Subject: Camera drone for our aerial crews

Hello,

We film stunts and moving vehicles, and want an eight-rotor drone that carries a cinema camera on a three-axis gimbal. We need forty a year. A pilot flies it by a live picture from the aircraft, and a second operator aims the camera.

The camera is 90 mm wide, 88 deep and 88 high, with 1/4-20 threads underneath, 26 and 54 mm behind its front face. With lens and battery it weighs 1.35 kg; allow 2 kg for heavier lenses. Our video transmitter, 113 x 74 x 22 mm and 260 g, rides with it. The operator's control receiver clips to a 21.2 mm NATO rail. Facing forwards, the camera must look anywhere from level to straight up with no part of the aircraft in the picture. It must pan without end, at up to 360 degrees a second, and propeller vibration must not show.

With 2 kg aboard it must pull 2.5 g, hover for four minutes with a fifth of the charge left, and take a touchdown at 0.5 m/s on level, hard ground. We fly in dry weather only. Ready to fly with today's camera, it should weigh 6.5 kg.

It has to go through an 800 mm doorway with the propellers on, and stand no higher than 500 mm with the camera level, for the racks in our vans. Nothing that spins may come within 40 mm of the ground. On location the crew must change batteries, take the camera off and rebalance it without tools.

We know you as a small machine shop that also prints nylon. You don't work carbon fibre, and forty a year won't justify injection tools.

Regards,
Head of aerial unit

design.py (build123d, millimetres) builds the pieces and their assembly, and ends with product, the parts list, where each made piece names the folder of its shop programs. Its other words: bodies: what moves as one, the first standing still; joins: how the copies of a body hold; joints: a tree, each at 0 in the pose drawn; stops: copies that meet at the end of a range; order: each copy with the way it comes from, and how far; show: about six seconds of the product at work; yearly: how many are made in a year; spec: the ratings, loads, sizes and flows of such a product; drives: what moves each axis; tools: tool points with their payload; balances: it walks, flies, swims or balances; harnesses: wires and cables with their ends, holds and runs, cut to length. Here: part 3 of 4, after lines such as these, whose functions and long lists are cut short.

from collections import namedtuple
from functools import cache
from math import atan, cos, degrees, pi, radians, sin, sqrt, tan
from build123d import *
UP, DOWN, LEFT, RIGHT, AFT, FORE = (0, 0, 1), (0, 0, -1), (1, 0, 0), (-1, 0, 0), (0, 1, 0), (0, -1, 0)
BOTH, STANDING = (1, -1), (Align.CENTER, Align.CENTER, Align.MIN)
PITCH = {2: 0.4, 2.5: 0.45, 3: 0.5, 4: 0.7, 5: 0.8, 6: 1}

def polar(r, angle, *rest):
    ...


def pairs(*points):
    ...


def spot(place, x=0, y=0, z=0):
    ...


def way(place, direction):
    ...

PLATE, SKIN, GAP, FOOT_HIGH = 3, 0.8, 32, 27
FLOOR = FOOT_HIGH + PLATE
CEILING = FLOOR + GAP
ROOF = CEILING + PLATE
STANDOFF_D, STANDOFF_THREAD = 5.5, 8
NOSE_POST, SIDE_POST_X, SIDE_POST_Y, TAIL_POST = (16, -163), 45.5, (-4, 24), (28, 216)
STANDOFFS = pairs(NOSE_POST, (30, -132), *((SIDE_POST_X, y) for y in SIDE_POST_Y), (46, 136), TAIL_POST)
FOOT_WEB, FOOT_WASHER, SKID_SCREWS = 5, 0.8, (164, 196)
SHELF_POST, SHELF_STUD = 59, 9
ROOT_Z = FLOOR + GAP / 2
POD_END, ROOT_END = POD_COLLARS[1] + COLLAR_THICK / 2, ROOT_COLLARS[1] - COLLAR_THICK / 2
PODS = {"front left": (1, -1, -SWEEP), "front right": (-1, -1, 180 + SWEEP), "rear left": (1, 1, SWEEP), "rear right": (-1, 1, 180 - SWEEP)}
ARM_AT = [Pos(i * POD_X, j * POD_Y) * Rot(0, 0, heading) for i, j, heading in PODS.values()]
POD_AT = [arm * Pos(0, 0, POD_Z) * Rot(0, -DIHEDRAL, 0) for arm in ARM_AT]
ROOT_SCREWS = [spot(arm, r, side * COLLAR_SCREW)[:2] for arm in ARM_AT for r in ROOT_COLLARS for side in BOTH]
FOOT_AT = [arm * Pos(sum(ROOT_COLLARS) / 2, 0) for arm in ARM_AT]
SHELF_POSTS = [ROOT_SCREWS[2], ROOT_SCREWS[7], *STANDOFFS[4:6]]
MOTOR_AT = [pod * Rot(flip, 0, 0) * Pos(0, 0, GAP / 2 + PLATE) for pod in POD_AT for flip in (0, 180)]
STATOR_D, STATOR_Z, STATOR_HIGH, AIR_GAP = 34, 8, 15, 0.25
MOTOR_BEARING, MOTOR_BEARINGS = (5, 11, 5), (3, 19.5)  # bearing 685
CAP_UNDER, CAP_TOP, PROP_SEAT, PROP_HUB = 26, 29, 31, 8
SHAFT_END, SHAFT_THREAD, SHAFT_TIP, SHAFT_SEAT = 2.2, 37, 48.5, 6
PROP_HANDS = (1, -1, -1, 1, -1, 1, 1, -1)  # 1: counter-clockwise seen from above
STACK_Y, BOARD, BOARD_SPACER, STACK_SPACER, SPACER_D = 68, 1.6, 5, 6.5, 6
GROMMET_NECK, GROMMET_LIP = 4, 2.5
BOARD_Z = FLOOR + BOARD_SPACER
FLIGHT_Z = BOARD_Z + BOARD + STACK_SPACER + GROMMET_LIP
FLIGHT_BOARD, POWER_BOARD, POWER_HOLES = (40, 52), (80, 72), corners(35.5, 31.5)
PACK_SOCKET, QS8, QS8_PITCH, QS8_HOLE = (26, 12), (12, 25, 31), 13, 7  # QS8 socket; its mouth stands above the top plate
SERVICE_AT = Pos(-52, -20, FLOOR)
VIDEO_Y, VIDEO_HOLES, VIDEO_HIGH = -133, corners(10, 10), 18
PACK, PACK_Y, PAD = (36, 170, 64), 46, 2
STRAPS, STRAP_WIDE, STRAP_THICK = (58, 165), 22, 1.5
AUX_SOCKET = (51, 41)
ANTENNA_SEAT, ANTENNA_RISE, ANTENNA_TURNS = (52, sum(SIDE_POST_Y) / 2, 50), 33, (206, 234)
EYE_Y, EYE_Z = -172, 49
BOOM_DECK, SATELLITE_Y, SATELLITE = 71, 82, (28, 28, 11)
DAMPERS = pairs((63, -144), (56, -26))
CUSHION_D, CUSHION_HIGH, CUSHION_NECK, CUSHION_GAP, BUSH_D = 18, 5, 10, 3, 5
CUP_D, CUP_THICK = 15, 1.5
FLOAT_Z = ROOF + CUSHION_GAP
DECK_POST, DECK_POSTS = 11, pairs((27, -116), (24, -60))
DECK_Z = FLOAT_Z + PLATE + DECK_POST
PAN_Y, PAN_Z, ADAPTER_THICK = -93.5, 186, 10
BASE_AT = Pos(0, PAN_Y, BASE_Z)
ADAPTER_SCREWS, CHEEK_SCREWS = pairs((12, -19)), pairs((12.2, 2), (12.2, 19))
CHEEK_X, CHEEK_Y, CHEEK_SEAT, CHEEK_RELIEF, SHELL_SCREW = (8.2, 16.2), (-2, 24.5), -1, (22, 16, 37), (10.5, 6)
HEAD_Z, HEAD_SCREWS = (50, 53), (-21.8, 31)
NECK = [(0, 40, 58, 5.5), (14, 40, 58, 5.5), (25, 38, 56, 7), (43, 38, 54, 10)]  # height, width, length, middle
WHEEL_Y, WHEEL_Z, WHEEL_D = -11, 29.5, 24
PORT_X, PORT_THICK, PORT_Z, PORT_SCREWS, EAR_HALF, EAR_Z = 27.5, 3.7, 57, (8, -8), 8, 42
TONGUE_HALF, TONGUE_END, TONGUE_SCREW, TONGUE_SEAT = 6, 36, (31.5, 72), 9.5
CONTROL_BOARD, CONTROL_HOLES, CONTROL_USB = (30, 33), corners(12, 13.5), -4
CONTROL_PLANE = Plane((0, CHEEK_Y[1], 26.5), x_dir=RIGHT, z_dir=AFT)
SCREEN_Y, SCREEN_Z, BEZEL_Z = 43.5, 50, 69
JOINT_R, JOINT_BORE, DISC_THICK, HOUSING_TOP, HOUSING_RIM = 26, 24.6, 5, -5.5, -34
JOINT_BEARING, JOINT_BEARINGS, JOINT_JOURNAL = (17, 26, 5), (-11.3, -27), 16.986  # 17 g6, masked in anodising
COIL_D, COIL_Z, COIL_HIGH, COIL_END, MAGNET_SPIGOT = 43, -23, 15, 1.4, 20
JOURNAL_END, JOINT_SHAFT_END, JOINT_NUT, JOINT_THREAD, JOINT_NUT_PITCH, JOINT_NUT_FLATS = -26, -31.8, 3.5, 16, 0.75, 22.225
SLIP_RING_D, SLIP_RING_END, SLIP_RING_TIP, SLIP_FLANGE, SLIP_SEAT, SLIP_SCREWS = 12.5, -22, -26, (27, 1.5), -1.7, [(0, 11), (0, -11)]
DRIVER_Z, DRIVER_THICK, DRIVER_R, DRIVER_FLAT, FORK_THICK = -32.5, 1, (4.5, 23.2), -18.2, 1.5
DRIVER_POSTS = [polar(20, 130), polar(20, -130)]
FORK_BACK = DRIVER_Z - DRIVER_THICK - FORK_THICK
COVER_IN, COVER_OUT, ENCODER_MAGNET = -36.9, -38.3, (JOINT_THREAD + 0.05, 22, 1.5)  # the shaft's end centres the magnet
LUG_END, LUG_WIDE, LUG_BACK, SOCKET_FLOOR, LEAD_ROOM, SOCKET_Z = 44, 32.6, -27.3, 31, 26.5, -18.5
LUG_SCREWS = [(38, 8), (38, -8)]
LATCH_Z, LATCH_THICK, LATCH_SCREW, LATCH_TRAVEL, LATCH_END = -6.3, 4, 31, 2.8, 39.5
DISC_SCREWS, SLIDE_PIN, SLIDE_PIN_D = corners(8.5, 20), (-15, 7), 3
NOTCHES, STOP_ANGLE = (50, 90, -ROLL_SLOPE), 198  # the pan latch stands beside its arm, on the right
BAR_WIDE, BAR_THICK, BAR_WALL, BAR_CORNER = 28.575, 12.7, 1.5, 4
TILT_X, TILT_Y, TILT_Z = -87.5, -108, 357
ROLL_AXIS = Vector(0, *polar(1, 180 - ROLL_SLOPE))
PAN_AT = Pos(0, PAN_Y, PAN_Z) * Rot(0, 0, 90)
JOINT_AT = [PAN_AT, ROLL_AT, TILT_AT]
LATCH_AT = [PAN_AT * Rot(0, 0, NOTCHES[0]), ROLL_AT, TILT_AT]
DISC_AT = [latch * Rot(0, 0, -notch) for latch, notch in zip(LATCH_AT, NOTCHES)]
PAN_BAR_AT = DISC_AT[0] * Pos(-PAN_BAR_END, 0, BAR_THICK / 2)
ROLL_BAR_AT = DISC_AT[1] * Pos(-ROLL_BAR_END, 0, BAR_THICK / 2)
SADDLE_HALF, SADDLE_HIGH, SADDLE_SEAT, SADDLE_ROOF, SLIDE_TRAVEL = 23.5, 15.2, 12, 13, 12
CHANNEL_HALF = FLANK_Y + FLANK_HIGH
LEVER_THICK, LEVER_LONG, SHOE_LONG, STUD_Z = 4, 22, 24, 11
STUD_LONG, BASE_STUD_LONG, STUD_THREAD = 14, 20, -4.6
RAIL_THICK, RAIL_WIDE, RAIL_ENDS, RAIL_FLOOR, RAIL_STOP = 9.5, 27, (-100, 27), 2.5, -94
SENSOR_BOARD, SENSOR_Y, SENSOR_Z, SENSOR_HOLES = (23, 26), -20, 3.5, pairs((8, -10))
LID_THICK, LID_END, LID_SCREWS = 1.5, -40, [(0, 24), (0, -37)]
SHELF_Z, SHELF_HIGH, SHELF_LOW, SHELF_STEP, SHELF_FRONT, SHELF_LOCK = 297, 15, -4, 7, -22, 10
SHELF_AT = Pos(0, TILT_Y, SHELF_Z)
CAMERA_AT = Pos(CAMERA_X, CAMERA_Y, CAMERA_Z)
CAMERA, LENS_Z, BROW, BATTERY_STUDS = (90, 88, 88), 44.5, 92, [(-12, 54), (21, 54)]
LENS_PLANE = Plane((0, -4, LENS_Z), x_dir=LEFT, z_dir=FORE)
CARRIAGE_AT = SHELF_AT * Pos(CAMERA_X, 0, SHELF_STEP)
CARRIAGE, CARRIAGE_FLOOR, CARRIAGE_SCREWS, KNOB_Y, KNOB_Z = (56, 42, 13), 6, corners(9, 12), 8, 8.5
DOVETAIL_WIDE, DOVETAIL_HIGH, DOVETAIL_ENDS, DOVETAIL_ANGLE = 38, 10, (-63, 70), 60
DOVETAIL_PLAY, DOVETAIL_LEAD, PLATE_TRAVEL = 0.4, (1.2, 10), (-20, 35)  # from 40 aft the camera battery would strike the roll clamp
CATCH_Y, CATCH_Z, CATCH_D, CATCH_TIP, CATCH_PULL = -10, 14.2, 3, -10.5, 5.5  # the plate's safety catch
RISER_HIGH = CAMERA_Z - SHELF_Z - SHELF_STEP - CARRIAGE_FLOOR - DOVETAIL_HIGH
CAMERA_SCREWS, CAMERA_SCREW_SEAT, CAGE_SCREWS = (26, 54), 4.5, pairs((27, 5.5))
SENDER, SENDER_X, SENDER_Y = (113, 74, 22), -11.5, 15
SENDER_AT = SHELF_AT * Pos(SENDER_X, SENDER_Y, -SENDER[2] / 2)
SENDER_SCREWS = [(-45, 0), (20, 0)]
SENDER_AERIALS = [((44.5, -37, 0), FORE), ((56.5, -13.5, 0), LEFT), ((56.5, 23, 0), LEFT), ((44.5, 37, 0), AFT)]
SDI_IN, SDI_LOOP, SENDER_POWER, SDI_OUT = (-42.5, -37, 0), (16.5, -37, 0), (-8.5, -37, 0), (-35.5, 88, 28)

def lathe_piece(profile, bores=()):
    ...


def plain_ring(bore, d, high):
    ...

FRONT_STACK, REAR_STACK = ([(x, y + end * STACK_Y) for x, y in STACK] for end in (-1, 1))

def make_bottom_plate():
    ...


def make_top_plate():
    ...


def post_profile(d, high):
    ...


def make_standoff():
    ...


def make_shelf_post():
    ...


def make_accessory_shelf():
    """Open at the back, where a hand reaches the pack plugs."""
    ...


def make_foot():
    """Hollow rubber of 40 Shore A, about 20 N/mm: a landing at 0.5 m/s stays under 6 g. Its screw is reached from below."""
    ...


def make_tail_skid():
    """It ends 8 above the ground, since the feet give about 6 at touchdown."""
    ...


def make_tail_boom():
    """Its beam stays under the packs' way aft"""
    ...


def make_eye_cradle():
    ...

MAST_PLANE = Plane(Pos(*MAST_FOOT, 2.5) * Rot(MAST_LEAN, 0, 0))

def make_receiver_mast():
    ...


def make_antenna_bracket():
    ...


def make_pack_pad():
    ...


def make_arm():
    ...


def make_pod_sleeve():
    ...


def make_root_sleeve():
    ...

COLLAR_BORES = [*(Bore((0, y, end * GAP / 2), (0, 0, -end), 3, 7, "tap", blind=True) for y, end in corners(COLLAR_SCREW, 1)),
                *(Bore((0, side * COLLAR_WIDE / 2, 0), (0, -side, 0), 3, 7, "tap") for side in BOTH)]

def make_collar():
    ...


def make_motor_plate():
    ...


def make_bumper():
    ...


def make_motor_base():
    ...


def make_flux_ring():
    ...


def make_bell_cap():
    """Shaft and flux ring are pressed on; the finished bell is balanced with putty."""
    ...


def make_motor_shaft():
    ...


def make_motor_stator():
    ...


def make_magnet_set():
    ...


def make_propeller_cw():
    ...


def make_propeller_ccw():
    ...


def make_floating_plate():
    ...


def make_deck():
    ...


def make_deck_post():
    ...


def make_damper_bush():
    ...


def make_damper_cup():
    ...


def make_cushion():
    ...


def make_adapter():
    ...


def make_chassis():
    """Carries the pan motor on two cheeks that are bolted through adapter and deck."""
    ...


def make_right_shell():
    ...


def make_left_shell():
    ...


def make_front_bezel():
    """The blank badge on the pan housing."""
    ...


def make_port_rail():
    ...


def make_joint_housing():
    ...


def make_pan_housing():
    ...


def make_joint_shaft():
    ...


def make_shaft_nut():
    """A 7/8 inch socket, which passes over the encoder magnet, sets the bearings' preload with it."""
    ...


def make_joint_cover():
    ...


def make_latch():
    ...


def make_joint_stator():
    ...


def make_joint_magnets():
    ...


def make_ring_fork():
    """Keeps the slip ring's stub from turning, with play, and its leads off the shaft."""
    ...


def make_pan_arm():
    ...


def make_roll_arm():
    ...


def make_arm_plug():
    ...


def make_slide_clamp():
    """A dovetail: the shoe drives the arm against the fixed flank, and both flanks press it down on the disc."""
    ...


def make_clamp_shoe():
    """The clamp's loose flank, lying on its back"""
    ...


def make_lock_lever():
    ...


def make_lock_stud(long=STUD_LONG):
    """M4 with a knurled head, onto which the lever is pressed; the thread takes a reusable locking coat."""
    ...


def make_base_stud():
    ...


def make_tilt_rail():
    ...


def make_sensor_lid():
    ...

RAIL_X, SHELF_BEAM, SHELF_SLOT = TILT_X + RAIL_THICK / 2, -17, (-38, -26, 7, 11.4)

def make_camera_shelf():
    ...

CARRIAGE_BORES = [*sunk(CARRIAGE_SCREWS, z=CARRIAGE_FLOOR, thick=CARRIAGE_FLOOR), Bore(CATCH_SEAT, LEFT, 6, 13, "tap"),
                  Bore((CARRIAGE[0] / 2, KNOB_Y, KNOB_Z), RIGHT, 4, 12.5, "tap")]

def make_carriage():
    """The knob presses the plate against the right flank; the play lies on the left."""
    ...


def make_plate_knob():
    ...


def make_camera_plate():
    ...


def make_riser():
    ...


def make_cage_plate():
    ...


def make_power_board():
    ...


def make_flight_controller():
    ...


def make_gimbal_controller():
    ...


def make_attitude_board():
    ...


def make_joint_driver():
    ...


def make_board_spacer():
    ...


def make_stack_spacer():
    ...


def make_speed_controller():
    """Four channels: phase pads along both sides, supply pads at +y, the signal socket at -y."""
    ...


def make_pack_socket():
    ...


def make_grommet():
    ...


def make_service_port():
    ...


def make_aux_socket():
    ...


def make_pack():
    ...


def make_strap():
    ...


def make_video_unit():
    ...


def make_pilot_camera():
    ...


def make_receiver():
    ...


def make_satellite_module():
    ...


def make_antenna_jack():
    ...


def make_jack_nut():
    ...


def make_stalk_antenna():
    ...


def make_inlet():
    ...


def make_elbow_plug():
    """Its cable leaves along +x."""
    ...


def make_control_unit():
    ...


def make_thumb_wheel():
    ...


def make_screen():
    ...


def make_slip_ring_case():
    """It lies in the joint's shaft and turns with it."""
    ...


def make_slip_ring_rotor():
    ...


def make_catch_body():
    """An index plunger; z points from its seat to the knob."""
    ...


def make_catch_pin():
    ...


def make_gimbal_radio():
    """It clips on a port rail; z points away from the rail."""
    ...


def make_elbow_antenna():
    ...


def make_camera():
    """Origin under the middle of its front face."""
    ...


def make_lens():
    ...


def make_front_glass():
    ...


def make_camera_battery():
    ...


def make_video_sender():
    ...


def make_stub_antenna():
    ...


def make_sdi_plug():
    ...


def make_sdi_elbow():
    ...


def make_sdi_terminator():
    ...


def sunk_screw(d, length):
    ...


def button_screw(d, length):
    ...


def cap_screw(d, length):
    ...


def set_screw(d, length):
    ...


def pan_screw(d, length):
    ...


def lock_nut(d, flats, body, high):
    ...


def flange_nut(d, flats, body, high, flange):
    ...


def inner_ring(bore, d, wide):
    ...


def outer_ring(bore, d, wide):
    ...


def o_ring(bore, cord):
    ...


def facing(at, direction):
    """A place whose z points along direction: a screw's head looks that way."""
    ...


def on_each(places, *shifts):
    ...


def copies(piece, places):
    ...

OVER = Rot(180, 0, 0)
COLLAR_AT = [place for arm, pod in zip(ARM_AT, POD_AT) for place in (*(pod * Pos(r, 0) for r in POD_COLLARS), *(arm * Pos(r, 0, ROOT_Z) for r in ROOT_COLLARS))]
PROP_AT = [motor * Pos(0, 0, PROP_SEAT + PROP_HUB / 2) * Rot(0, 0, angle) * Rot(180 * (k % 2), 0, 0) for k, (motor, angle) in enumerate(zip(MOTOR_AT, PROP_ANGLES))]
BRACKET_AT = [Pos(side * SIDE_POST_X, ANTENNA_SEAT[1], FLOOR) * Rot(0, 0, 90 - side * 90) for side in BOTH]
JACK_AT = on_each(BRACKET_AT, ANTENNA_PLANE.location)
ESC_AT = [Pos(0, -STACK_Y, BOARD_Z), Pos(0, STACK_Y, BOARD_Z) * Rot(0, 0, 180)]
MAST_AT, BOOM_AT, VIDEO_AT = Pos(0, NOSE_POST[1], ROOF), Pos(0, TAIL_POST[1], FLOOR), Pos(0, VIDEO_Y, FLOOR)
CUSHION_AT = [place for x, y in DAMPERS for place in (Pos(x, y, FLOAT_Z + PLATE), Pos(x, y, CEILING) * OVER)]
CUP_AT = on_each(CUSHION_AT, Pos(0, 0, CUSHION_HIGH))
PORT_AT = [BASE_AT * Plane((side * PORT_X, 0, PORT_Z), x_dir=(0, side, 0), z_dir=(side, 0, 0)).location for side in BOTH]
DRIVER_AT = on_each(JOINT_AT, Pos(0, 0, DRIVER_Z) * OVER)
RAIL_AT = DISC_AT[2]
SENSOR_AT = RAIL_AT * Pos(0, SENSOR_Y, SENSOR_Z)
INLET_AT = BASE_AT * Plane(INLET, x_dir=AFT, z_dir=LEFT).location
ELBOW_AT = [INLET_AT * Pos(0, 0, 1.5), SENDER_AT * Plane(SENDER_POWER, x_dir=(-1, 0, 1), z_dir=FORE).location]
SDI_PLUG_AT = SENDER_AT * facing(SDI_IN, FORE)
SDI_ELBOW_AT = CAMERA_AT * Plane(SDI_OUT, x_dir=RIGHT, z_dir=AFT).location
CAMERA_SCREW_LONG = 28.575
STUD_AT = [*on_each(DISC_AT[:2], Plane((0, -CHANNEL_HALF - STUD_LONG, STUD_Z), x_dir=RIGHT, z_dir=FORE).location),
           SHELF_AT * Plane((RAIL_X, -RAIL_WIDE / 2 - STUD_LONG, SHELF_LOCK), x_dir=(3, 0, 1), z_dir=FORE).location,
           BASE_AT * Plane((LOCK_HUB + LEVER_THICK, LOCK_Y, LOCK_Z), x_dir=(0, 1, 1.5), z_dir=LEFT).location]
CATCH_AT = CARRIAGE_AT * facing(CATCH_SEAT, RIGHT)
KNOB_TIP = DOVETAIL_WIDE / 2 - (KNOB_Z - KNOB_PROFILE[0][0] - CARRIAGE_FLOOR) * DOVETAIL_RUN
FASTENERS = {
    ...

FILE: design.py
    "Propeller nut": on_each(MOTOR_AT, Pos(0, 0, PROP_SEAT + PROP_HUB)),
    "Stack screw": [facing((x, y, FOOT_HIGH), DOWN) for x, y in FRONT_STACK],
    "Board screw": [facing((x, y, FOOT_HIGH), DOWN) for x, y in REAR_STACK + POWER_HOLES],
    "Board nut": [*(Pos(x, y, FLIGHT_Z + BOARD + GROMMET_LIP) for x, y in FRONT_STACK), *(Pos(x, y, BOARD_Z + BOARD) for x, y in REAR_STACK + POWER_HOLES)],
    "Video screw": [facing((x, y + VIDEO_Y, FOOT_HIGH), DOWN) for x, y in VIDEO_HOLES],
    "Eye screw": [facing((side * 13.5, EYE_Y, EYE_Z), (side, 0, 0)) for side in BOTH],
    "Jack nut": JACK_AT,
    "Stalk antenna": [jack * Rot(0, 0, turn) for jack, turn in zip(JACK_AT, ANTENNA_TURNS)],
    "Damper screw": on_each(CUP_AT[::2], Pos(0, 0, CUP_THICK)),
    "Damper nut": on_each(CUP_AT[1::2], Pos(0, 0, CUP_THICK)),
    "Deck screw": [*(facing((x, y, FLOAT_Z), DOWN) for x, y in DECK_POSTS), *(Pos(x, y, DECK_Z + PLATE) for x, y in DECK_POSTS)],
    "Adapter screw": [facing((x, y + PAN_Y, DECK_Z), DOWN) for x, y in ADAPTER_SCREWS],
    "Cheek screw": [facing((x, y + PAN_Y, DECK_Z), DOWN) for x, y in CHEEK_SCREWS],
    "Chassis screw": [BASE_AT * facing((0, y, HEAD_Z[0]), DOWN) for y in HEAD_SCREWS],
    "Shell screw": [BASE_AT * facing((side * NECK[0][1] / 2, *SHELL_SCREW), (side, 0, 0)) for side in BOTH],
    "Tongue screw": [BASE_AT * facing((side * TONGUE_SEAT, *TONGUE_SCREW), (side, 0, 0)) for side in BOTH],
    "Port screw": on_each(PORT_AT, *(Pos(0, y, PORT_THICK) for y in PORT_SCREWS)),
    "Controller screw": [BASE_AT * CONTROL_PLANE.location * Pos(x, y, BOARD) for x, y in CONTROL_HOLES],
    "Ring screw": on_each(DISC_AT, *(Pos(x, y, SLIP_SEAT + SLIP_FLANGE[1]) for x, y in SLIP_SCREWS)),
    "Driver screw": [PAN_AT * facing((x, y, FORK_BACK), DOWN) for x, y in DRIVER_POSTS],
    "Cover screw": on_each(JOINT_AT[1:], *(facing((x, y, COVER_OUT), DOWN) for x, y in DRIVER_POSTS)),
    "Latch washer": on_each(LATCH_AT, Pos(LATCH_SCREW, 0, LATCH_Z + LATCH_THICK)),
    "Latch screw": on_each(LATCH_AT, Pos(LATCH_SCREW, 0, LATCH_Z + LATCH_THICK + 0.5)),
    "Stop pin": on_each(DISC_AT[1:], facing(polar(JOINT_R - 5.5, STOP_ANGLE, -3.2), polar(1, STOP_ANGLE, 0))),
    "Slide pin": on_each(DISC_AT[:2], Pos(*SLIDE_PIN, -5.5)),
    "Socket screw": on_each(JOINT_AT[1:], *(facing((x, y, LUG_BACK), DOWN) for x, y in LUG_SCREWS)),
    "Clamp screw": on_each(DISC_AT[:2], *(Pos(x, y, SADDLE_SEAT) for x, y in DISC_SCREWS)),
    "Lock stud": STUD_AT[:3],
    "Base stud": STUD_AT[3:],
    "Lock lever": on_each(STUD_AT, Pos(0, 0, -LEVER_THICK)),
    "Rail screw": [RAIL_AT * Pos(x, y, RAIL_FLOOR) for x, y in DISC_SCREWS],
    "Rail stop screw": [RAIL_AT * Pos(0, RAIL_STOP, RAIL_THICK)],
    "Sensor screw": [SENSOR_AT * Pos(x, y, DRIVER_THICK) for x, y in SENSOR_HOLES],
    "Lid screw": [RAIL_AT * Pos(x, y, RAIL_THICK + LID_THICK) for x, y in LID_SCREWS],
    "Sender screw": [SHELF_AT * Pos(x, y, 3) for x, y in SENDER_SCREWS],
    "Stub antenna": [SENDER_AT * facing(at, along) for at, along in SENDER_AERIALS],
    "Carriage screw": [CARRIAGE_AT * Pos(x, y, CARRIAGE_FLOOR) for x, y in CARRIAGE_SCREWS],
    "Plate knob": [CARRIAGE_AT * facing((KNOB_TIP, KNOB_Y, KNOB_Z), LEFT)],
    "Camera screw": [CAMERA_AT * facing((0, y, CAMERA_SCREW_SEAT - RISER_HIGH - DOVETAIL_HIGH), DOWN) for y in CAMERA_SCREWS],
    "Cage screw": [CAMERA_AT * Pos(x, y, BROW + 8) for x, y in CAGE_SCREWS],
}

if __name__ == "__main__":
    assembly = Compound(children=[
        Pos(0, 0, FOOT_HIGH) * make_bottom_plate(),  # Bottom plate-1
        Pos(0, 0, CEILING) * make_top_plate(),  # Top plate-1
        *copies(make_standoff(), [Pos(x, y, FLOOR) for x, y in STANDOFFS]),  # Standoff
        *copies(make_shelf_post(), [Pos(x, y, ROOF) for x, y in SHELF_POSTS]),  # Shelf post
        Pos(0, 0, ROOF + SHELF_POST) * make_accessory_shelf(),  # Accessory shelf-1
        *copies(make_foot(), FOOT_AT),  # Foot
        Pos(0, SKID_SCREWS[0], FOOT_HIGH) * make_tail_skid(),  # Tail skid-1
        BOOM_AT * make_tail_boom(),  # Tail boom-1
        Pos(0, NOSE_POST[1], FLOOR) * make_eye_cradle(),  # Eye cradle-1
        MAST_AT * make_receiver_mast(),  # Receiver mast-1
        *copies(make_antenna_bracket(), BRACKET_AT),  # Antenna bracket
        Pos(0, PACK_Y, ROOF) * make_pack_pad(),  # Pack pad-1

        *copies(make_arm(), on_each(ARM_AT, Pos(ROOT_END, 0, ROOT_Z))),  # Arm
        *copies(make_pod_sleeve(), on_each(POD_AT, Pos(POD_END, 0) * Rot(0, -90, 0))),  # Pod sleeve
        *copies(make_root_sleeve(), on_each(ARM_AT, Pos(ROOT_END, 0, ROOT_Z) * Rot(0, 90, 0))),  # Root sleeve
        *copies(make_collar(), COLLAR_AT),  # Collar
        *copies(make_motor_plate(), on_each(MOTOR_AT, Pos(0, 0, -PLATE))),  # Motor plate
        *copies(make_bumper(), POD_AT),  # Bumper

        *copies(make_motor_base(), MOTOR_AT),  # Motor base
        *copies(make_motor_stator(), on_each(MOTOR_AT, Pos(0, 0, STATOR_Z))),  # Motor stator
        *copies(outer_ring(*MOTOR_BEARING), on_each(MOTOR_AT, *(Pos(0, 0, z) for z in MOTOR_BEARINGS))),  # Motor bearing outer
        *copies(inner_ring(*MOTOR_BEARING), on_each(MOTOR_AT, *(Pos(0, 0, z) for z in MOTOR_BEARINGS))),  # Motor bearing inner
        *copies(make_motor_shaft(), MOTOR_AT),  # Motor shaft
        *copies(make_bell_cap(), MOTOR_AT),  # Bell cap
        *copies(make_flux_ring(), MOTOR_AT),  # Flux ring
        *copies(make_magnet_set(), MOTOR_AT),  # Magnet set
        *copies(o_ring(5, 1), on_each(MOTOR_AT, Pos(0, 0, (SHAFT_END + MOTOR_BEARINGS[0]) / 2))),  # Preload ring
        *copies(make_propeller_cw(), [place for place, hand in zip(PROP_AT, PROP_HANDS) if hand < 0]),  # Propeller CW
        *copies(make_propeller_ccw(), [place for place, hand in zip(PROP_AT, PROP_HANDS) if hand > 0]),  # Propeller CCW

        Pos(0, 0, BOARD_Z) * make_power_board(),  # Power board-1
        Pos(0, -STACK_Y, FLIGHT_Z) * make_flight_controller(),  # Flight controller-1
        *copies(make_speed_controller(), ESC_AT),  # Speed controller
        *copies(make_board_spacer(), [Pos(x, y, FLOOR) for x, y in FRONT_STACK + REAR_STACK + POWER_HOLES]),  # Board spacer
        *copies(make_stack_spacer(), [Pos(x, y, BOARD_Z + BOARD) for x, y in FRONT_STACK]),  # Stack spacer
        *copies(make_grommet(), [Pos(x, y, FLIGHT_Z) for x, y in FRONT_STACK]),  # Grommet
        SERVICE_AT * make_service_port(),  # Service port-1
        *copies(make_pack_socket(), [Pos(x, y, BOARD_Z + BOARD) for x, y in pairs(PACK_SOCKET)]),  # Pack socket
        Pos(*AUX_SOCKET, ROOF) * make_aux_socket(),  # Aux socket-1
        *copies(make_pack(), [Pos(side * PACK[0] / 2, PACK_Y, ROOF + PAD) for side in BOTH]),  # Pack
        *copies(make_strap(), [Pos(0, y, ROOF) for y in STRAPS]),  # Strap
        VIDEO_AT * make_video_unit(),  # Video unit-1
        Pos(0, EYE_Y, EYE_Z) * make_pilot_camera(),  # Pilot camera-1
        MAST_AT * MAST_PLANE.location * make_receiver(),  # Receiver-1
        BOOM_AT * Pos(0, SATELLITE_Y, BOOM_DECK) * make_satellite_module(),  # Satellite module-1
        *copies(make_antenna_jack(), JACK_AT),  # Antenna jack
        *copies(make_jack_nut(), FASTENERS["Jack nut"]),  # Jack nut
        *copies(make_stalk_antenna(), FASTENERS["Stalk antenna"]),  # Stalk antenna

        Pos(0, 0, FLOAT_Z) * make_floating_plate(),  # Floating plate-1
        Pos(0, 0, DECK_Z) * make_deck(),  # Deck-1
        *copies(make_deck_post(), [Pos(x, y, FLOAT_Z + PLATE) for x, y in DECK_POSTS]),  # Deck post
        *copies(make_cushion(), CUSHION_AT),  # Cushion
        *copies(plain_ring(BUSH_D, CUSHION_D - 2, CUSHION_GAP), [Pos(x, y, ROOF) for x, y in DAMPERS]),  # Middle cushion
        *copies(make_damper_bush(), [Pos(x, y, CEILING - CUSHION_HIGH) for x, y in DAMPERS]),  # Damper bush
        *copies(make_damper_cup(), CUP_AT),  # Damper cup

        BASE_AT * make_adapter(),  # Adapter-1
        BASE_AT * make_chassis(),  # Chassis-1
        BASE_AT * make_right_shell(),  # Right shell-1
        BASE_AT * make_left_shell(),  # Left shell-1
        BASE_AT * Pos(0, 0, BEZEL_Z) * make_front_bezel(),  # Front bezel-1
        *copies(make_port_rail(), PORT_AT),  # Port rail
        BASE_AT * CONTROL_PLANE.location * make_gimbal_controller(),  # Gimbal controller-1
        INLET_AT * make_inlet(),  # Inlet-1
        *copies(make_elbow_plug(), ELBOW_AT),  # Elbow plug
        BASE_AT * make_control_unit(),  # Control unit-1
        BASE_AT * Pos(0, WHEEL_Y, WHEEL_Z) * make_thumb_wheel(),  # Thumb wheel-1
        BASE_AT * Pos(0, SCREEN_Y, SCREEN_Z) * make_screen(),  # Screen-1
        PORT_AT[1] * make_gimbal_radio(),  # Gimbal radio-1
        PORT_AT[1] * Pos(18, 0, 15) * Rot(0, 90, 0) * make_elbow_antenna(),  # Elbow antenna-1

        PAN_AT * make_pan_housing(),  # Pan housing-1
        *copies(make_joint_housing(), JOINT_AT[1:]),  # Joint housing
        *copies(make_joint_cover(), JOINT_AT[1:]),  # Joint cover
        *copies(make_joint_shaft(), DISC_AT),  # Joint shaft
        *copies(make_joint_stator(), on_each(JOINT_AT, Pos(0, 0, COIL_Z))),  # Joint stator
        *copies(make_joint_magnets(), DISC_AT),  # Joint magnets
        *copies(outer_ring(*JOINT_BEARING), on_each(JOINT_AT, *(Pos(0, 0, z) for z in JOINT_BEARINGS))),  # Joint bearing outer
        *copies(inner_ring(*JOINT_BEARING), on_each(JOINT_AT, *(Pos(0, 0, z) for z in JOINT_BEARINGS))),  # Joint bearing inner
        *copies(make_shaft_nut(), on_each(JOINT_AT, Pos(0, 0, JOINT_BEARINGS[1]))),  # Shaft nut
        *copies(plain_ring(*ENCODER_MAGNET), on_each(JOINT_AT, Pos(0, 0, JOINT_BEARINGS[1] - JOINT_NUT) * OVER)),  # Encoder magnet
        *copies(make_joint_driver(), DRIVER_AT),  # Joint driver
        *copies(make_slip_ring_case(), DISC_AT),  # Slip ring case
        *copies(make_slip_ring_rotor(), JOINT_AT),  # Slip ring rotor
        *copies(make_ring_fork(), JOINT_AT),  # Ring fork
        *copies(make_latch(), on_each(LATCH_AT, Pos(0, 0, LATCH_Z))),  # Latch

        PAN_BAR_AT * make_pan_arm(),  # Pan arm-1
        ROLL_BAR_AT * make_roll_arm(),  # Roll arm-1
        *copies(make_arm_plug(), [PAN_BAR_AT, ROLL_BAR_AT]),  # Arm plug
        *copies(make_slide_clamp(), DISC_AT[:2]),  # Slide clamp
        *copies(make_clamp_shoe(), on_each(DISC_AT[:2], Plane((0, -CHANNEL_HALF, 0), x_dir=RIGHT, z_dir=AFT).location)),  # Clamp shoe
        *copies(make_lock_lever(), FASTENERS["Lock lever"]),  # Lock lever
        *copies(make_lock_stud(), FASTENERS["Lock stud"]),  # Lock stud
        *copies(make_base_stud(), FASTENERS["Base stud"]),  # Base stud
        RAIL_AT * make_tilt_rail(),  # Tilt rail-1
        SENSOR_AT * make_attitude_board(),  # Attitude board-1
        RAIL_AT * Pos(0, 0, RAIL_THICK) * make_sensor_lid(),  # Sensor lid-1
        SHELF_AT * make_camera_shelf(),  # Camera shelf-1
        CARRIAGE_AT * make_carriage(),  # Carriage-1
        *copies(make_plate_knob(), FASTENERS["Plate knob"]),  # Plate knob
        CATCH_AT * make_catch_body(),  # Catch body-1
        CATCH_AT * make_catch_pin(),  # Catch pin-1
        CAMERA_AT * Pos(0, 0, -RISER_HIGH - DOVETAIL_HIGH) * make_camera_plate(),  # Camera plate-1
        CAMERA_AT * Pos(0, 0, -RISER_HIGH) * make_riser(),  # Riser-1
        CAMERA_AT * Pos(0, 0, BROW) * make_cage_plate(),  # Cage plate-1

        CAMERA_AT * make_camera(),  # Camera-1
        CAMERA_AT * LENS_PLANE.location * make_lens(),  # Lens-1
        CAMERA_AT * LENS_PLANE.offset(80).location * make_front_glass(),  # Front glass-1
        CAMERA_AT * Pos(0, CAMERA[1]) * make_camera_battery(),  # Camera battery-1
        SENDER_AT * make_video_sender(),  # Video sender-1
        *copies(make_stub_antenna(), FASTENERS["Stub antenna"]),  # Stub antenna
        SDI_PLUG_AT * make_sdi_plug(),  # SDI plug-1
        SDI_ELBOW_AT * make_sdi_elbow(),  # SDI elbow-1
        SENDER_AT * facing(SDI_LOOP, FORE) * make_sdi_terminator(),  # SDI terminator-1

        *copies(sunk_screw(3, 8), FASTENERS["Bottom screw"]),  # Bottom screw
        *copies(sunk_screw(3, 8), FASTENERS["Top screw"]),  # Top screw
        *copies(button_screw(3, 12), FASTENERS["Mast screw"]),  # Mast screw
        *copies(sunk_screw(3, 8), FASTENERS["Shelf screw"]),  # Shelf screw
        *copies(plain_ring(4.3, 9, FOOT_WASHER), FASTENERS["Foot washer"]),  # Foot washer
        *copies(button_screw(4, 10), FASTENERS["Foot screw"]),  # Foot screw
        *copies(pan_screw(2.9, 9.5), FASTENERS["Skid screw"]),  # Skid screw
        *copies(set_screw(3, 10), FASTENERS["Arm pin screw"]),  # Arm pin screw
        *copies(sunk_screw(3, 8), FASTENERS["Pod screw"]),  # Pod screw
        *copies(pan_screw(2.2, 9.5), FASTENERS["Bumper screw"]),  # Bumper screw
        *copies(button_screw(3, 8), FASTENERS["Motor screw"]),  # Motor screw
        *copies(plain_ring(3.2, 7, 0.5), FASTENERS["Shaft washer"]),  # Shaft washer
        *copies(button_screw(3, 6), FASTENERS["Shaft screw"]),  # Shaft screw
        *copies(flange_nut(5, 8, 4.7, 7.1, 11.8), FASTENERS["Propeller nut"]),  # Propeller nut
        *copies(sunk_screw(3, 30), FASTENERS["Stack screw"]),  # Stack screw
        *copies(sunk_screw(3, 16), FASTENERS["Board screw"]),  # Board screw
        *copies(lock_nut(3, 5.5, 2.4, 4), FASTENERS["Board nut"]),  # Board nut
        *copies(sunk_screw(2, 6), FASTENERS["Video screw"]),  # Video screw
        *copies(cap_screw(2, 8), FASTENERS["Eye screw"]),  # Eye screw
        *copies(button_screw(3, 30), FASTENERS["Damper screw"]),  # Damper screw
        *copies(lock_nut(3, 5.5, 2.4, 4), FASTENERS["Damper nut"]),  # Damper nut
        *copies(sunk_screw(3, 8), FASTENERS["Deck screw"]),  # Deck screw
        *copies(button_screw(4, 8), FASTENERS["Adapter screw"]),  # Adapter screw
        *copies(button_screw(4, 20), FASTENERS["Cheek screw"]),  # Cheek screw
        *copies(sunk_screw(3, 10), FASTENERS["Chassis screw"]),  # Chassis screw
        *copies(sunk_screw(3, 10), FASTENERS["Shell screw"]),  # Shell screw
        *copies(button_screw(3, 8), FASTENERS["Tongue screw"]),  # Tongue screw
        *copies(sunk_screw(3, 8), FASTENERS["Port screw"]),  # Port screw
        *copies(pan_screw(2, 5), FASTENERS["Controller screw"]),  # Controller screw
        *copies(sunk_screw(2, 5), FASTENERS["Ring screw"]),  # Ring screw
        *copies(pan_screw(2, 6), FASTENERS["Driver screw"]),  # Driver screw
        *copies(sunk_screw(2, 10), FASTENERS["Cover screw"]),  # Cover screw
        *copies(plain_ring(2.7, 6, 0.5), FASTENERS["Latch washer"]),  # Latch washer
        *copies(button_screw(2.5, 8), FASTENERS["Latch screw"]),  # Latch screw
        *copies(lathe_piece([(0.65, 0), *post_profile(2.1, 8), (0.65, 8)]), FASTENERS["Stop pin"]),  # Stop pin
        *copies(lathe_piece([(0, 0), *post_profile(SLIDE_PIN_D, 8), (0, 8)]), FASTENERS["Slide pin"]),  # Slide pin
        *copies(button_screw(2.5, 20), FASTENERS["Socket screw"]),  # Socket screw
        *copies(cap_screw(2.5, 16), FASTENERS["Clamp screw"]),  # Clamp screw
        *copies(sunk_screw(2.5, 6), FASTENERS["Rail screw"]),  # Rail screw
        *copies(cap_screw(3, 6), FASTENERS["Rail stop screw"]),  # Rail stop screw
        *copies(pan_screw(2, 4), FASTENERS["Sensor screw"]),  # Sensor screw
        *copies(pan_screw(2, 5), FASTENERS["Lid screw"]),  # Lid screw
        *copies(sunk_screw(4, 8), FASTENERS["Sender screw"]),  # Sender screw
        *copies(sunk_screw(3, 12), FASTENERS["Carriage screw"]),  # Carriage screw
        *copies(button_screw(6.35, CAMERA_SCREW_LONG), FASTENERS["Camera screw"]),  # Camera screw
        *copies(sunk_screw(4, 12), FASTENERS["Cage screw"]),  # Cage screw
    ])


# ======== Pieces

ALLOY, BLACK = "aluminium 6061-T6", "#222224 anodised"
HARD_ALLOY, LAMINATE = "aluminium 7075-T6", "phenolic laminate"
NYLON = "PA12"


def made(material, finish, *names):
    return {name: {"folder": name.lower().replace(" ", "_"), "material": material, "finish": finish} for name in names}


def bought(name, material, finish, grams, threads=()):
    return {"bought": name, "material": material, "finish": finish, "grams": grams, **({"threads": list(threads)} if threads else {})}


def standard(name, *pieces, finish="blackened steel"):
    return {piece: {"bought": name, "finish": finish} for piece in pieces}


def thread(male, d, at, along, length, pitch=None):
    return {"male": male, "d": d, "pitch": pitch or PITCH[d], "from": at, "to": tuple(Vector(at) + Vector(along) * length)}


def sma(male, at, along, length):
    return thread(male, 6.35, at, along, length, 0.706)  # SMA, 1/4-36


ROTOR_KIT = "frameless outrunner motor 3415, 12N14P, 900 rpm/V, 22.2 V, 55 A peak"
JOINT_KIT = "frameless gimbal motor 4315, 12N14P, 22.2 V, 0.8 A, 2 A peak"
CONTROLS, SLIP_RING = "thumb wheel encoder with trigger switch, 3.3 V", "capsule slip ring 12.5 mm with flange, 2 ways of 8 A and 2 of 2 A"
CATCH = "index plunger M6 with a sprung 3 mm pin, 5.5 stroke, 4 to 12 N"
LENS, SDI_LEAD = "wide-angle cine lens, RF mount", "BNC plug 75 ohm"
PIECES = {
    **made(LAMINATE, "#1c1c1e plastic", "Accessory shelf", "Motor plate"),
    **made(ALLOY, BLACK, "Standoff", "Shelf post", "Arm", "Pod sleeve", "Root sleeve", "Collar", "Motor base", "Bell cap", "Deck post", "Damper bush",
           "Damper cup", "Adapter", "Chassis", "Port rail", "Pan housing", "Slide clamp", "Clamp shoe",
           "Camera shelf", "Carriage", "Camera plate", "Riser", "Cage plate"),
    **made("aluminium 6063-T6", BLACK, "Pan arm", "Roll arm"),
    **made(HARD_ALLOY, BLACK, "Bottom plate", "Top plate", "Floating plate", "Deck", "Joint housing", "Joint shaft", "Tilt rail", "Latch"),
    **made(ALLOY, "aluminium", "Lock lever", "Plate knob"),
    **made("brass C360", "brass", "Shaft nut"),
    **made("stainless steel 303", "stainless steel", "Motor shaft"),
    **made("stainless steel 303", "blackened steel", "Lock stud", "Base stud"),
    **made("mild steel S235", "black paint", "Flux ring"),
    **made("acetal (POM)", "black plastic", "Board spacer", "Stack spacer"),
    **made(NYLON, "black plastic", "Tail skid", "Tail boom", "Eye cradle", "Receiver mast", "Antenna bracket", "Right shell", "Left shell", "Front bezel",
           "Joint cover", "Ring fork", "Arm plug", "Sensor lid"),
    **made(NYLON, "#4fe04a plastic", "Bumper"),
    **made("rubber", "black rubber", "Foot", "Pack pad"),
    **made("FR4", "green plastic", "Power board", "Flight controller", "Gimbal controller", "Joint driver", "Attitude board"),

    "Motor stator": bought(ROTOR_KIT, "copper", "copper", 52),
    "Magnet set": bought(ROTOR_KIT, "steel", "nickel", 21),
    "Propeller CW": bought("propeller 9 x 5.5, three blades, clockwise", "PA6-GF30", "#202022 plastic", 14),
    "Propeller CCW": bought("propeller 9 x 5.5, three blades, counter-clockwise", "PA6-GF30", "#202022 plastic", 14),
    "Propeller nut": bought("flanged nylon-insert lock nut DIN 6926 M5", "steel", "blackened steel", 2.2, [thread(False, 5, (0, 0, 0), UP, 4.7)]),
    "Speed controller": bought("4-in-1 brushless speed controller, 22.2 V, 4 x 80 A", "FR4", "#1d2a44 plastic", 26),
    "Pack socket": bought("QS8 board socket, 110 A, 250 A for 10 s", "PA6", "#1a1a1c plastic", 16),
    "Grommet": bought("silicone grommet M3 for a 4 mm hole", "silicone", "#2c2c2e rubber", 0.2),
    "Service port": bought("USB-C extension port with boot button", "ABS", "black plastic", 2),
    "Aux socket": bought("XT60 angled socket", "PA6", "#f0a020 plastic", 4),
    "Pack": bought("lithium polymer pack 6S 22.2 V 5000 mAh 45C with QS8-S anti-spark lead", "PVC", "#e4e4e6 plastic", 740),
    "Strap": bought("battery strap 22 mm with buckle", "fabric", "black fabric", 9),
    "Video unit": bought("digital FPV video unit, 15 V 8 W", ALLOY, BLACK, 28, [thread(False, 2, (x, y, 0), UP, 4.5) for x, y in VIDEO_HOLES]),
    "Pilot camera": bought("FPV micro camera 19 mm", "ABS", "black plastic", 9, [thread(False, 2, (s * 9.5, 0, 0), (-s, 0, 0), 5) for s in BOTH]),
    "Receiver": bought("radio receiver 2.4 GHz with whip, 5 V", "ABS", "#3a3a3c plastic", 3),
    "Satellite module": bought("GNSS module, 5 V", "ABS", "black plastic", 14),
    "Antenna jack": bought("SMA bulkhead jack", "brass C360", "gold", 2, [sma(True, (0, 0, -3), UP, 10)]),
    "Jack nut": bought("SMA panel nut", "brass C360", "gold", 0.4, [sma(False, (0, 0, 0), UP, 2)]),
    "Stalk antenna": bought("stalk antenna 5.8 GHz, SMA, 200 mm", "ABS", "black plastic", 12, [sma(False, (0, 0, 2.5), UP, 4.5)]),
    "Cushion": bought("silicone bush 18 x 6 with neck, 5 high as fitted, 20 N/mm", "silicone", "#2c2c2e rubber", 1.5),
    "Middle cushion": bought("silicone washer 16 x 5 x 3.5, 3 high as fitted, 50 N/mm", "silicone", "#2c2c2e rubber", 0.6),
    "Inlet": bought("push-pull panel socket, 2 pins", "brass C360", "nickel", 2, [thread(True, 6, (0, 0, 0), DOWN, 9)]),
    "Elbow plug": bought("push-pull elbow plug, 2 pins", "brass C360", "nickel", 6),
    "Control unit": bought(CONTROLS, "ABS", "black plastic", 5),
    "Thumb wheel": bought(CONTROLS, "ABS", "#3a3a3c plastic", 4),
    "Screen": bought("status display 1.4 inch, I2C, 3.3 V", "glass", "#101418 plastic", 5),
    "Slip ring case": bought(SLIP_RING, "ABS", "black plastic", 5),
    "Slip ring rotor": bought(SLIP_RING, "ABS", "gold", 1),
    "Gimbal radio": bought("gimbal control receiver with NATO rail clip, 7 to 26 V", "ABS", "black plastic", 22, [sma(True, (16, 0, 15), LEFT, 8)]),
    "Elbow antenna": bought("elbow antenna 2.4 GHz, SMA", "ABS", "#3a342c plastic", 5, [sma(False, (0, 0, 0), UP, 6)]),
    "Joint stator": bought(JOINT_KIT, "copper", "copper", 66),
    "Joint magnets": bought(JOINT_KIT, "steel", "nickel", 43),
    "Encoder magnet": bought("ring magnet 22 x 16 x 1.5, N35, magnetised across", "steel", "nickel", 2),
    "Catch body": bought(CATCH, "steel", "blackened steel", 2.5, [thread(True, 6, (0, 0, 0), DOWN, 9)]),
    "Catch pin": bought(CATCH, "steel", "blackened steel", 2),
    "Camera": bought("cube cinema camera 6K, RF mount", ALLOY, "#1e1e20 paint", 950,
                     [*(thread(False, 6.35, (0, y, 0), UP, 8, 1.27) for y in CAMERA_SCREWS), *(thread(False, 4, (x, y, BROW), DOWN, 6) for x, y in CAGE_SCREWS)]),
    "Lens": bought(LENS, ALLOY, BLACK, 245),
    "Front glass": bought(LENS, "glass", "#2a3038 plastic", 10),
    "Camera battery": bought("clip-on camera battery 14.4 V 25 Wh with protection, thermistor and accessory outlet", "ABS", "#232325 plastic", 150),
    "Video sender": bought("wireless SDI video transmitter, 14.4 V 11 W", ALLOY, "#38383b paint", 260,
                           [*(sma(True, at, along, 6) for at, along in SENDER_AERIALS),
                            *(thread(False, 4, (x - SENDER_X, y - SENDER_Y, SENDER[2] / 2), DOWN, 7) for x, y in SENDER_SCREWS)]),
    "Stub antenna": bought("stub antenna 5 GHz, SMA", "ABS", "black plastic", 6, [sma(False, (0, 0, 0), UP, 6.5)]),
    "SDI plug": bought(SDI_LEAD + ", straight with boot", "brass C360", "nickel", 12),
    "SDI elbow": bought(SDI_LEAD + ", angled", "brass C360", "nickel", 12),
    "SDI terminator": bought(SDI_LEAD + ", terminator", "brass C360", "nickel", 12),
    "Stop pin": bought("coiled spring pin ISO 8750, 2 x 8", "spring steel", "steel", 0.15),
    "Latch washer": bought("wave spring washer 6 x 2.7, 0.9 free, 20 N at 0.5", "spring steel", "blackened steel", 0.05),
    "Camera screw": bought("button head screw 1/4-20 x 1 1/8", "steel", "stainless steel", 7, [thread(True, 6.35, (0, 0, 0), DOWN, CAMERA_SCREW_LONG, 1.27)]),

    **standard("BEARING 685", "Motor bearing outer", "Motor bearing inner", finish="steel"),
    **standard("BEARING 6803", "Joint bearing outer", "Joint bearing inner", finish="steel"),
    **standard("ORING 5x1", "Preload ring", finish="black rubber"),
    **standard("ISO10642 M3x8", "Bottom screw", "Top screw", "Shelf screw", "Pod screw", "Deck screw", "Port screw"),
    **standard("ISO10642 M3x10", "Chassis screw", "Shell screw"),
    **standard("ISO10642 M3x12", "Carriage screw"),
    **standard("ISO10642 M3x16", "Board screw"),
    **standard("ISO10642 M3x30", "Stack screw"),
    **standard("ISO10642 M2x5", "Ring screw"),
    **standard("ISO10642 M2x6", "Video screw"),
    **standard("ISO10642 M2x10", "Cover screw"),
    **standard("ISO10642 M2.5x6", "Rail screw"),
    **standard("ISO10642 M4x8", "Sender screw"),
    **standard("ISO10642 M4x12", "Cage screw"),
    **standard("ISO7380 M2.5x8", "Latch screw"),
    **standard("ISO7380 M2.5x20", "Socket screw"),
    **standard("ISO7380 M3x6", "Shaft screw"),
    **standard("ISO7380 M3x8", "Motor screw"),
    **standard("ISO7380 M3x8", "Tongue screw", finish="stainless steel"),
    **standard("ISO7380 M3x12", "Mast screw"),
    **standard("ISO7380 M3x30", "Damper screw", finish="stainless steel"),
    **standard("ISO7380 M4x8", "Adapter screw", finish="stainless steel"),
    **standard("ISO7380 M4x10", "Foot screw"),
    **standard("ISO7380 M4x20", "Cheek screw", finish="stainless steel"),
    **standard("ISO4762 M2x8", "Eye screw", finish="stainless steel"),
    **standard("ISO4762 M2.5x16", "Clamp screw"),
    **standard("ISO4762 M3x6", "Rail stop screw"),
    **standard("ISO7045 M2x4", "Sensor screw"),
    **standard("ISO7045 M2x5", "Controller screw", "Lid screw"),
    **standard("ISO7045 M2x6", "Driver screw"),
    **standard("ISO4026 M3x10", "Arm pin screw", finish="stainless steel"),
    **standard("ISO2338 3x8", "Slide pin", finish="steel"),
    **standard("TAPPING 2.9x9.5", "Skid screw"),
    **standard("TAPPING 2.2x9.5", "Bumper screw"),
    **standard("ISO10511 M3", "Board nut", "Damper nut", finish="zinc steel"),
    **standard("ISO7089 M3", "Shaft washer", finish="brass"),
    **standard("ISO7089 M4", "Foot washer", finish="zinc steel"),
}
PIECES["Joint shaft"]["threads"] = [thread(True, JOINT_THREAD, (0, 0, JOINT_SHAFT_END), UP, JOURNAL_END - JOINT_NUT_PITCH - JOINT_SHAFT_END, JOINT_NUT_PITCH)]
PIECES["Shaft nut"]["threads"] = [thread(False, JOINT_THREAD, (0, 0, 0), DOWN, JOINT_NUT, JOINT_NUT_PITCH)]
PIECES["Shelf post"]["threads"] = [thread(True, 3, (0, 0, -SHELF_STUD), UP, SHELF_STUD - 1.5), thread(False, 3, (0, 0, SHELF_POST), DOWN, STANDOFF_THREAD)]
PIECES["Standoff"]["threads"] = [thread(False, 3, (0, 0, z), along, STANDOFF_THREAD) for z, along in ((0, UP), (GAP, DOWN))]
PIECES["Collar"]["threads"] = [thread(False, 3, hole.at, hole.along, hole.depth) for hole in COLLAR_BORES]
PIECES["Lock stud"]["threads"] = [thread(True, 4, (0, 0, -STUD_LONG), UP, STUD_LONG + STUD_THREAD)]
PIECES["Base stud"]["threads"] = [thread(True, 4, (0, 0, -BASE_STUD_LONG), UP, BASE_STUD_LONG + STUD_THREAD)]
PIECES["Plate knob"]["threads"] = [thread(True, 4, (0, 0, 0), UP, 11)]
PIECES["Carriage"]["threads"] = [thread(False, 4, CARRIAGE_BORES[-1].at, RIGHT, 11)]


# ======== Bodies, joins and joints

def nth(name, k, each=1):
    """The copies of a piece that belong to unit k, counted from 0."""
    return [f"{name}-{k * each + i + 1}" for i in range(each)]


def one(name, k=0):
    return f"{name}-{k + 1}"


def every(name):
    return nth(name, 0, len(FASTENERS[name]))


def propeller_of(k):
    return one("Propeller CCW" if PROP_HANDS[k] > 0 else "Propeller CW", PROP_HANDS[:k].count(PROP_HANDS[k]))


ROTORS = [f"{pod} {level} rotor" for pod in PODS for level in ("upper", "lower")]
AXES, LINKS = ("pan", "roll", "tilt"), ("airframe", "pan link", "roll link", "camera carrier")
DISCS, BARS = [f"{axis} disc" for axis in AXES], ("Pan arm-1", "Roll arm-1")
HOUSINGS = ("Pan housing-1", "Joint housing-1", "Joint housing-2")


def joint_output(k):
    return [*(one(name, k) for name in ("Joint shaft", "Joint magnets", "Shaft nut", "Encoder magnet", "Slip ring case")),
            *nth("Joint bearing inner", k, 2), *nth("Ring screw", k, 2)]


def slide_clamp(k):
    return [*(one(name, k) for name in ("Slide clamp", "Clamp shoe", "Slide pin", "Lock stud", "Lock lever")), *nth("Clamp screw", k, 4)]


def link(k):
    """The arm on joint k with the next joint's fixed half."""
    return [BARS[k], one("Arm plug", k), HOUSINGS[k + 1], one("Joint cover", k), *nth("Cover screw", k, 2), *nth("Socket screw", k, 2),
            *(one(name, k + 1) for name in ("Joint stator", "Joint driver", "Slip ring rotor", "Ring fork", "Latch washer", "Latch screw")),
            *nth("Joint bearing outer", k + 1, 2)]


# Deck and gimbal base float a millimetre or two on their cushions, but count with the airframe
BODIES = {
    "airframe": ["Bottom plate-1"],
    **{rotor: [*(one(name, k) for name in ("Motor shaft", "Bell cap", "Flux ring", "Magnet set", "Preload ring", "Shaft washer", "Shaft screw", "Propeller nut")),
               *nth("Motor bearing inner", k, 2), propeller_of(k)] for k, rotor in enumerate(ROTORS)},
    "pan disc": [*joint_output(0), *slide_clamp(0)],
    "pan link": link(0),
    "roll disc": [*joint_output(1), *slide_clamp(1), "Stop pin-1"],
    "roll link": link(1),
    "tilt disc": [*joint_output(2), "Stop pin-2", "Tilt rail-1", "Attitude board-1", "Sensor lid-1",
                  *(copy for name in ("Rail screw", "Rail stop screw", "Sensor screw", "Lid screw") for copy in every(name))],
    "camera carrier": [*map(one, ("Camera shelf", "Carriage", "Plate knob", "Catch body", "Video sender", "SDI plug", "SDI terminator")),
                       "Lock stud-3", "Lock lever-3", "Elbow plug-2", *every("Sender screw"), *every("Stub antenna"), *every("Carriage screw")],
    "camera": [*map(one, ("Camera plate", "Riser", "Cage plate", "Camera", "Lens", "Front glass", "Camera battery", "SDI elbow")),
               *every("Camera screw"), *every("Cage screw")],
    "plate catch": ["Catch pin-1"],
    **{f"{axis} latch": [one("Latch", k)] for k, axis in enumerate(AXES)},
    "thumb wheel": ["Thumb wheel-1"],
}

# Every fixed screw in metal takes thread locker; it is listed only where nothing else keeps the thread from turning.
JOINS = [
    *([one(sleeve_name, k), one("Arm", k), "glue"] for k in range(4) for sleeve_name in ("Pod sleeve", "Root sleeve")),
    *([one("Collar", i), one(("Pod sleeve", "Root sleeve")[i // 2 % 2], i // 4), "glue"] for i in range(16)),  # bonded in a jig, and pinned
    *([one("Arm pin screw", i), one("Collar", i // 2), "glue"] for i in range(32)),  # thread locker
    *([one("Foot screw", k), "Bottom plate-1", "glue"] for k in range(4)),  # thread locker
    *([one(a, k), one(b, k), how] for k in range(8) for a, b, how in (("Motor stator", "Motor base", "glue"), ("Motor shaft", "Bell cap", "press"),
                                                                      ("Bell cap", "Flux ring", "press"), ("Magnet set", "Flux ring", "glue"))),
    *([one("Shaft screw", k), one("Motor shaft", k), "glue"] for k in range(8)),  # thread locker
    *([one("Motor bearing outer", i), one("Motor base", i // 2), "press"] for i in range(16)),
    *([one("Joint bearing outer", i), HOUSINGS[i // 2], "press"] for i in range(6)),
    *([one("Shaft nut", k), one("Joint shaft", k), "glue"] for k in range(3)),  # thread locker; the nut preloads the sliding inner rings
    *([one("Latch screw", k), HOUSINGS[k], "glue"] for k in range(3)),  # thread locker
    *([one("Joint stator", k), HOUSINGS[k], "glue"] for k in range(3)),
    *([one(a, k), one(b, k), "glue"] for k in range(3) for a, b in (("Joint magnets", "Joint shaft"), ("Encoder magnet", "Shaft nut"))),
    *([one("Stop pin", k), one("Joint shaft", k + 1), "press"] for k in range(2)),
    *([one("Slide pin", k), one("Joint shaft", k), "press"] for k in range(2)),
    *([one("Lock lever", k), one("Lock stud", k), "press"] for k in range(3)),
    ["Lock lever-4", "Base stud-1", "press"],
    *([one("Pack socket", k), "Power board-1", "solder"] for k in range(2)),
    *([one("Strap", i), one("Pack", k), "tie"] for i in range(2) for k in range(2)),  # drawn tight through buckles
    ["Arm plug-1", "Pan arm-1", "glue"], ["Arm plug-2", "Roll arm-1", "glue"],
    ["Pan arm-1", "Joint housing-1", "glue"], ["Roll arm-1", "Joint housing-2", "glue"],
    ["Pack pad-1", "Top plate-1", "glue"], ["Aux socket-1", "Top plate-1", "glue"], ["Service port-1", "Bottom plate-1", "glue"],
    ["Receiver-1", "Receiver mast-1", "glue"], ["Satellite module-1", "Tail boom-1", "glue"],
    ["Control unit-1", "Right shell-1", "glue"], ["Screen-1", "Right shell-1", "glue"], ["Front bezel-1", "Pan housing-1", "glue"],
    ["Gimbal radio-1", "Port rail-2", "clamp"],
    ["Front glass-1", "Lens-1", "glue"],  # held by the lens's own retaining ring
    # Lens and BNC plugs lock by bayonets, the camera battery by its maker's latch
    ["Lens-1", "Camera-1", "snap"], ["Camera battery-1", "Camera-1", "snap"], ["SDI elbow-1", "Camera-1", "snap"], ["Elbow plug-1", "Inlet-1", "snap"],
    *([plug, "Video sender-1", "snap"] for plug in ("SDI plug-1", "SDI terminator-1", "Elbow plug-2")),
]

# The controller keeps roll and tilt in range; a few degrees further on, the stop pin meets the latch.
RANGES = ({}, {"range": [-95, 240]}, {"range": [-112, 214]})
SHELF_TRAVEL = (TILT_Z + RAIL_STOP + 2.75 - SHELF_Z - SHELF_LOW, TILT_Z + LID_END - SHELF_Z - SHELF_HIGH)  # from the stop screw's head to the lid


def slide(name, on, moves, at, axis, travel, *holds_by):
    return {"name": name, "type": "slide", "on": on, "moves": moves, "at": at, "axis": axis, "range": list(travel), "holds_by": list(holds_by)}


JOINTS = [
    *({"name": rotor, "type": "hinge", "on": "airframe", "moves": rotor, "at": spot(MOTOR_AT[k], z=STATOR_Z), "axis": way(POD_AT[k // 2], UP)} for k, rotor in enumerate(ROTORS)),
    *({"name": AXES[k], "type": "hinge", "on": LINKS[k], "moves": DISCS[k], "at": spot(JOINT_AT[k], z=JOINT_BEARINGS[0]), "axis": axis, **RANGES[k]}
      for k, axis in enumerate((UP, tuple(ROLL_AXIS), RIGHT))),
    *(slide(f"{axis} latch", LINKS[k], f"{axis} latch", spot(LATCH_AT[k], LATCH_SCREW, 0, LATCH_Z), way(LATCH_AT[k], RIGHT), (0, LATCH_TRAVEL),
            one("Latch washer", k), one("Latch", k)) for k, axis in enumerate(AXES)),
    *(slide(f"{AXES[k]} balance", DISCS[k], LINKS[k + 1], spot(DISC_AT[k], z=BAR_THICK / 2), way(DISC_AT[k], LEFT), (-SLIDE_TRAVEL, SLIDE_TRAVEL),
            one("Clamp shoe", k), bar) for k, bar in enumerate(BARS)),
    slide("height balance", DISCS[2], LINKS[3], spot(SHELF_AT, RAIL_X, 0, SHELF_LOCK), UP, SHELF_TRAVEL, "Lock stud-3", "Tilt rail-1"),
    slide("plate balance", LINKS[3], "camera", spot(CARRIAGE_AT, z=KNOB_Z), AFT, PLATE_TRAVEL, "Plate knob-1", "Camera plate-1"),
    slide("plate catch", LINKS[3], "plate catch", spot(CATCH_AT), RIGHT, (0, CATCH_PULL), "Catch body-1", "Catch pin-1"),
    {"name": "thumb wheel", "type": "hinge", "on": "airframe", "moves": "thumb wheel", "at": spot(BASE_AT, 0, WHEEL_Y, WHEEL_Z + 4), "axis": UP},
]
STOPS = [{"joint": joint, "at": end, "between": pair} for joint, end, *pair in (
    *((f"{axis} latch", end, one("Latch", k), one("Latch screw", k)) for k, axis in enumerate(AXES) for end in (0, LATCH_TRAVEL)),
    *((f"{AXES[k]} balance", side * SLIDE_TRAVEL, bar, one("Slide pin", k)) for k, bar in enumerate(BARS) for side in BOTH),
    *(("height balance", end, "Camera shelf-1", stop) for end, stop in zip(SHELF_TRAVEL, ("Rail stop screw-1", "Sensor lid-1"))),
    *(("plate balance", end, "Camera plate-1", "Catch pin-1") for end in PLATE_TRAVEL))]

# Rotors: 900 rpm/V is 0.0106 N m/A, so 0.25 N m at 24 A in the propeller's wash and 0.58 at 55 A; 16,000 rpm.
# A hover with the rated load takes 0.2 N m at 9,400 rpm, 2.5 times that weight 0.5 N m at 14,900 rpm. Gimbal: 0.45 N m/A, direct drive.
DRIVES = [*({"joint": rotor, "by": [one("Motor stator", k), one("Magnet set", k)], "rated": 0.25, "peak": 0.58, "speed": 96000, "brake": False} for k, rotor in enumerate(ROTORS)),
          *({"joint": axis, "by": [one("Joint stator", k), one("Joint magnets", k)], "rated": 0.36, "peak": 0.9, "speed": 360, "brake": False} for k, axis in enumerate(AXES))]


# ======== Order of assembly

def put(names, direction=UP, travel=40):
    return {"put": [names] if isinstance(names, str) else list(names), "from": direction, "travel": travel}


def fasten(name, which=None, travel=35):
    """Steps that put these copies of a fastener in along their axes, those of one direction together."""
    batches = {}
    for k in range(len(FASTENERS[name])) if which is None else which:
        batches.setdefault(tuple(round(v, 5) + 0 for v in way(FASTENERS[name][k], UP)), []).append(one(name, k))
    return [put(names, direction, travel) for direction, names in batches.items()]


def group(name, first, *steps):
    return {"group": name, "steps": [{"put": [first]}, *steps]}


def span(k, each):
    return range(k * each, (k + 1) * each)


def bearing(kind, i):
    return [one(f"{kind} bearing outer", i), one(f"{kind} bearing inner", i)]


def motor_steps(k):
    out, back = way(MOTOR_AT[k], UP), way(MOTOR_AT[k], DOWN)
    bell = group(f"bell {k + 1}", one("Bell cap", k), put(one("Motor shaft", k), back), put(one("Flux ring", k), back), put(one("Magnet set", k), back))
    motor = group(f"motor {k + 1}", one("Motor base", k), put(bearing("Motor", 2 * k), back), put(bearing("Motor", 2 * k + 1), out), put(one("Motor stator", k), out),
                  bell, put(f"@bell {k + 1}", out), put(one("Preload ring", k), back), *fasten("Shaft washer", [k]), *fasten("Shaft screw", [k]),
                  put(one("Motor plate", k), back), *fasten("Motor screw", span(k, 4)))
    return [motor, put(f"@motor {k + 1}", out), *fasten("Pod screw", span(k, 4))]


def arm_steps(k):
    outward, inward = way(POD_AT[k], LEFT), way(ARM_AT[k], RIGHT)
    arm = group(f"arm {k + 1}", one("Arm", k), put(one("Pod sleeve", k), outward, 60), put(one("Root sleeve", k), inward, 60),
                *(put(collar, side, 60) for collar, side in zip(nth("Collar", k, 4), (outward, outward, inward, inward))), *fasten("Arm pin screw", span(k, 8)),
                *motor_steps(2 * k), *motor_steps(2 * k + 1), put(one("Bumper", k), outward), *fasten("Bumper screw", span(k, 2)))
    return [arm, put(f"@arm {k + 1}", UP, 60), *fasten("Bottom screw", span(k, 4))]


def joint_group(k):
    out, back = way(JOINT_AT[k], UP), way(JOINT_AT[k], DOWN)
    shaft = group(f"{AXES[k]} shaft", one("Joint shaft", k), put(one("Joint magnets", k), back), *(fasten("Stop pin", [k - 1]) if k else []),
                  *(fasten("Slide pin", [k]) if k < 2 else []))
    return group(f"{AXES[k]} motor", HOUSINGS[k], put(bearing("Joint", 2 * k), out), put(bearing("Joint", 2 * k + 1), back), put(one("Joint stator", k), out),
                 shaft, put(f"@{AXES[k]} shaft", out), put(one("Shaft nut", k), back), put(one("Encoder magnet", k), back),
                 put([one("Slip ring case", k), one("Slip ring rotor", k)], out), *fasten("Ring screw", span(k, 2)),
                 put(one("Latch", k), out), *fasten("Latch washer", [k]), *fasten("Latch screw", [k]), *([] if k else [*driver_steps(k), *fasten("Driver screw")]))


def driver_steps(k):
    return [put(one(name, k), way(JOINT_AT[k], DOWN), 25) for name in ("Joint driver", "Ring fork")]


def link_steps(k):
    """The arm on joint k, its slide clamp, and the next joint on the arm's end."""
    return [*(put(name, way(DISC_AT[k], UP)) for name in (BARS[k], one("Clamp shoe", k), one("Slide clamp", k))), *fasten("Clamp screw", span(k, 4)),
            *fasten("Lock stud", [k]), *fasten("Lock lever", [k]), put(one("Arm plug", k), way(DISC_AT[k], RIGHT)),
            joint_group(k + 1), put(f"@{AXES[k + 1]} motor", way(JOINT_AT[k + 1], RIGHT)), *fasten("Socket screw", span(k, 2)),
            *driver_steps(k + 1), put(one("Joint cover", k), way(JOINT_AT[k + 1], DOWN)), *fasten("Cover screw", span(k, 2))]


# A stud is screwed in finger-tight; a clamp then presses its lever on, as far short of the closed position as tightening takes.
ORDER = [
    {"put": ["Bottom plate-1"]},
    put([*nth("Foot", 0, 4), "Tail skid-1"], DOWN), *fasten("Foot washer"), *fasten("Foot screw"), *fasten("Skid screw"),
    put(nth("Standoff", 0, len(STANDOFFS))), *fasten("Bottom screw", range(len(ROOT_SCREWS), len(ROOT_SCREWS + STANDOFFS))),
    *fasten("Stack screw"), *fasten("Board screw"), put(nth("Board spacer", 0, 12)),
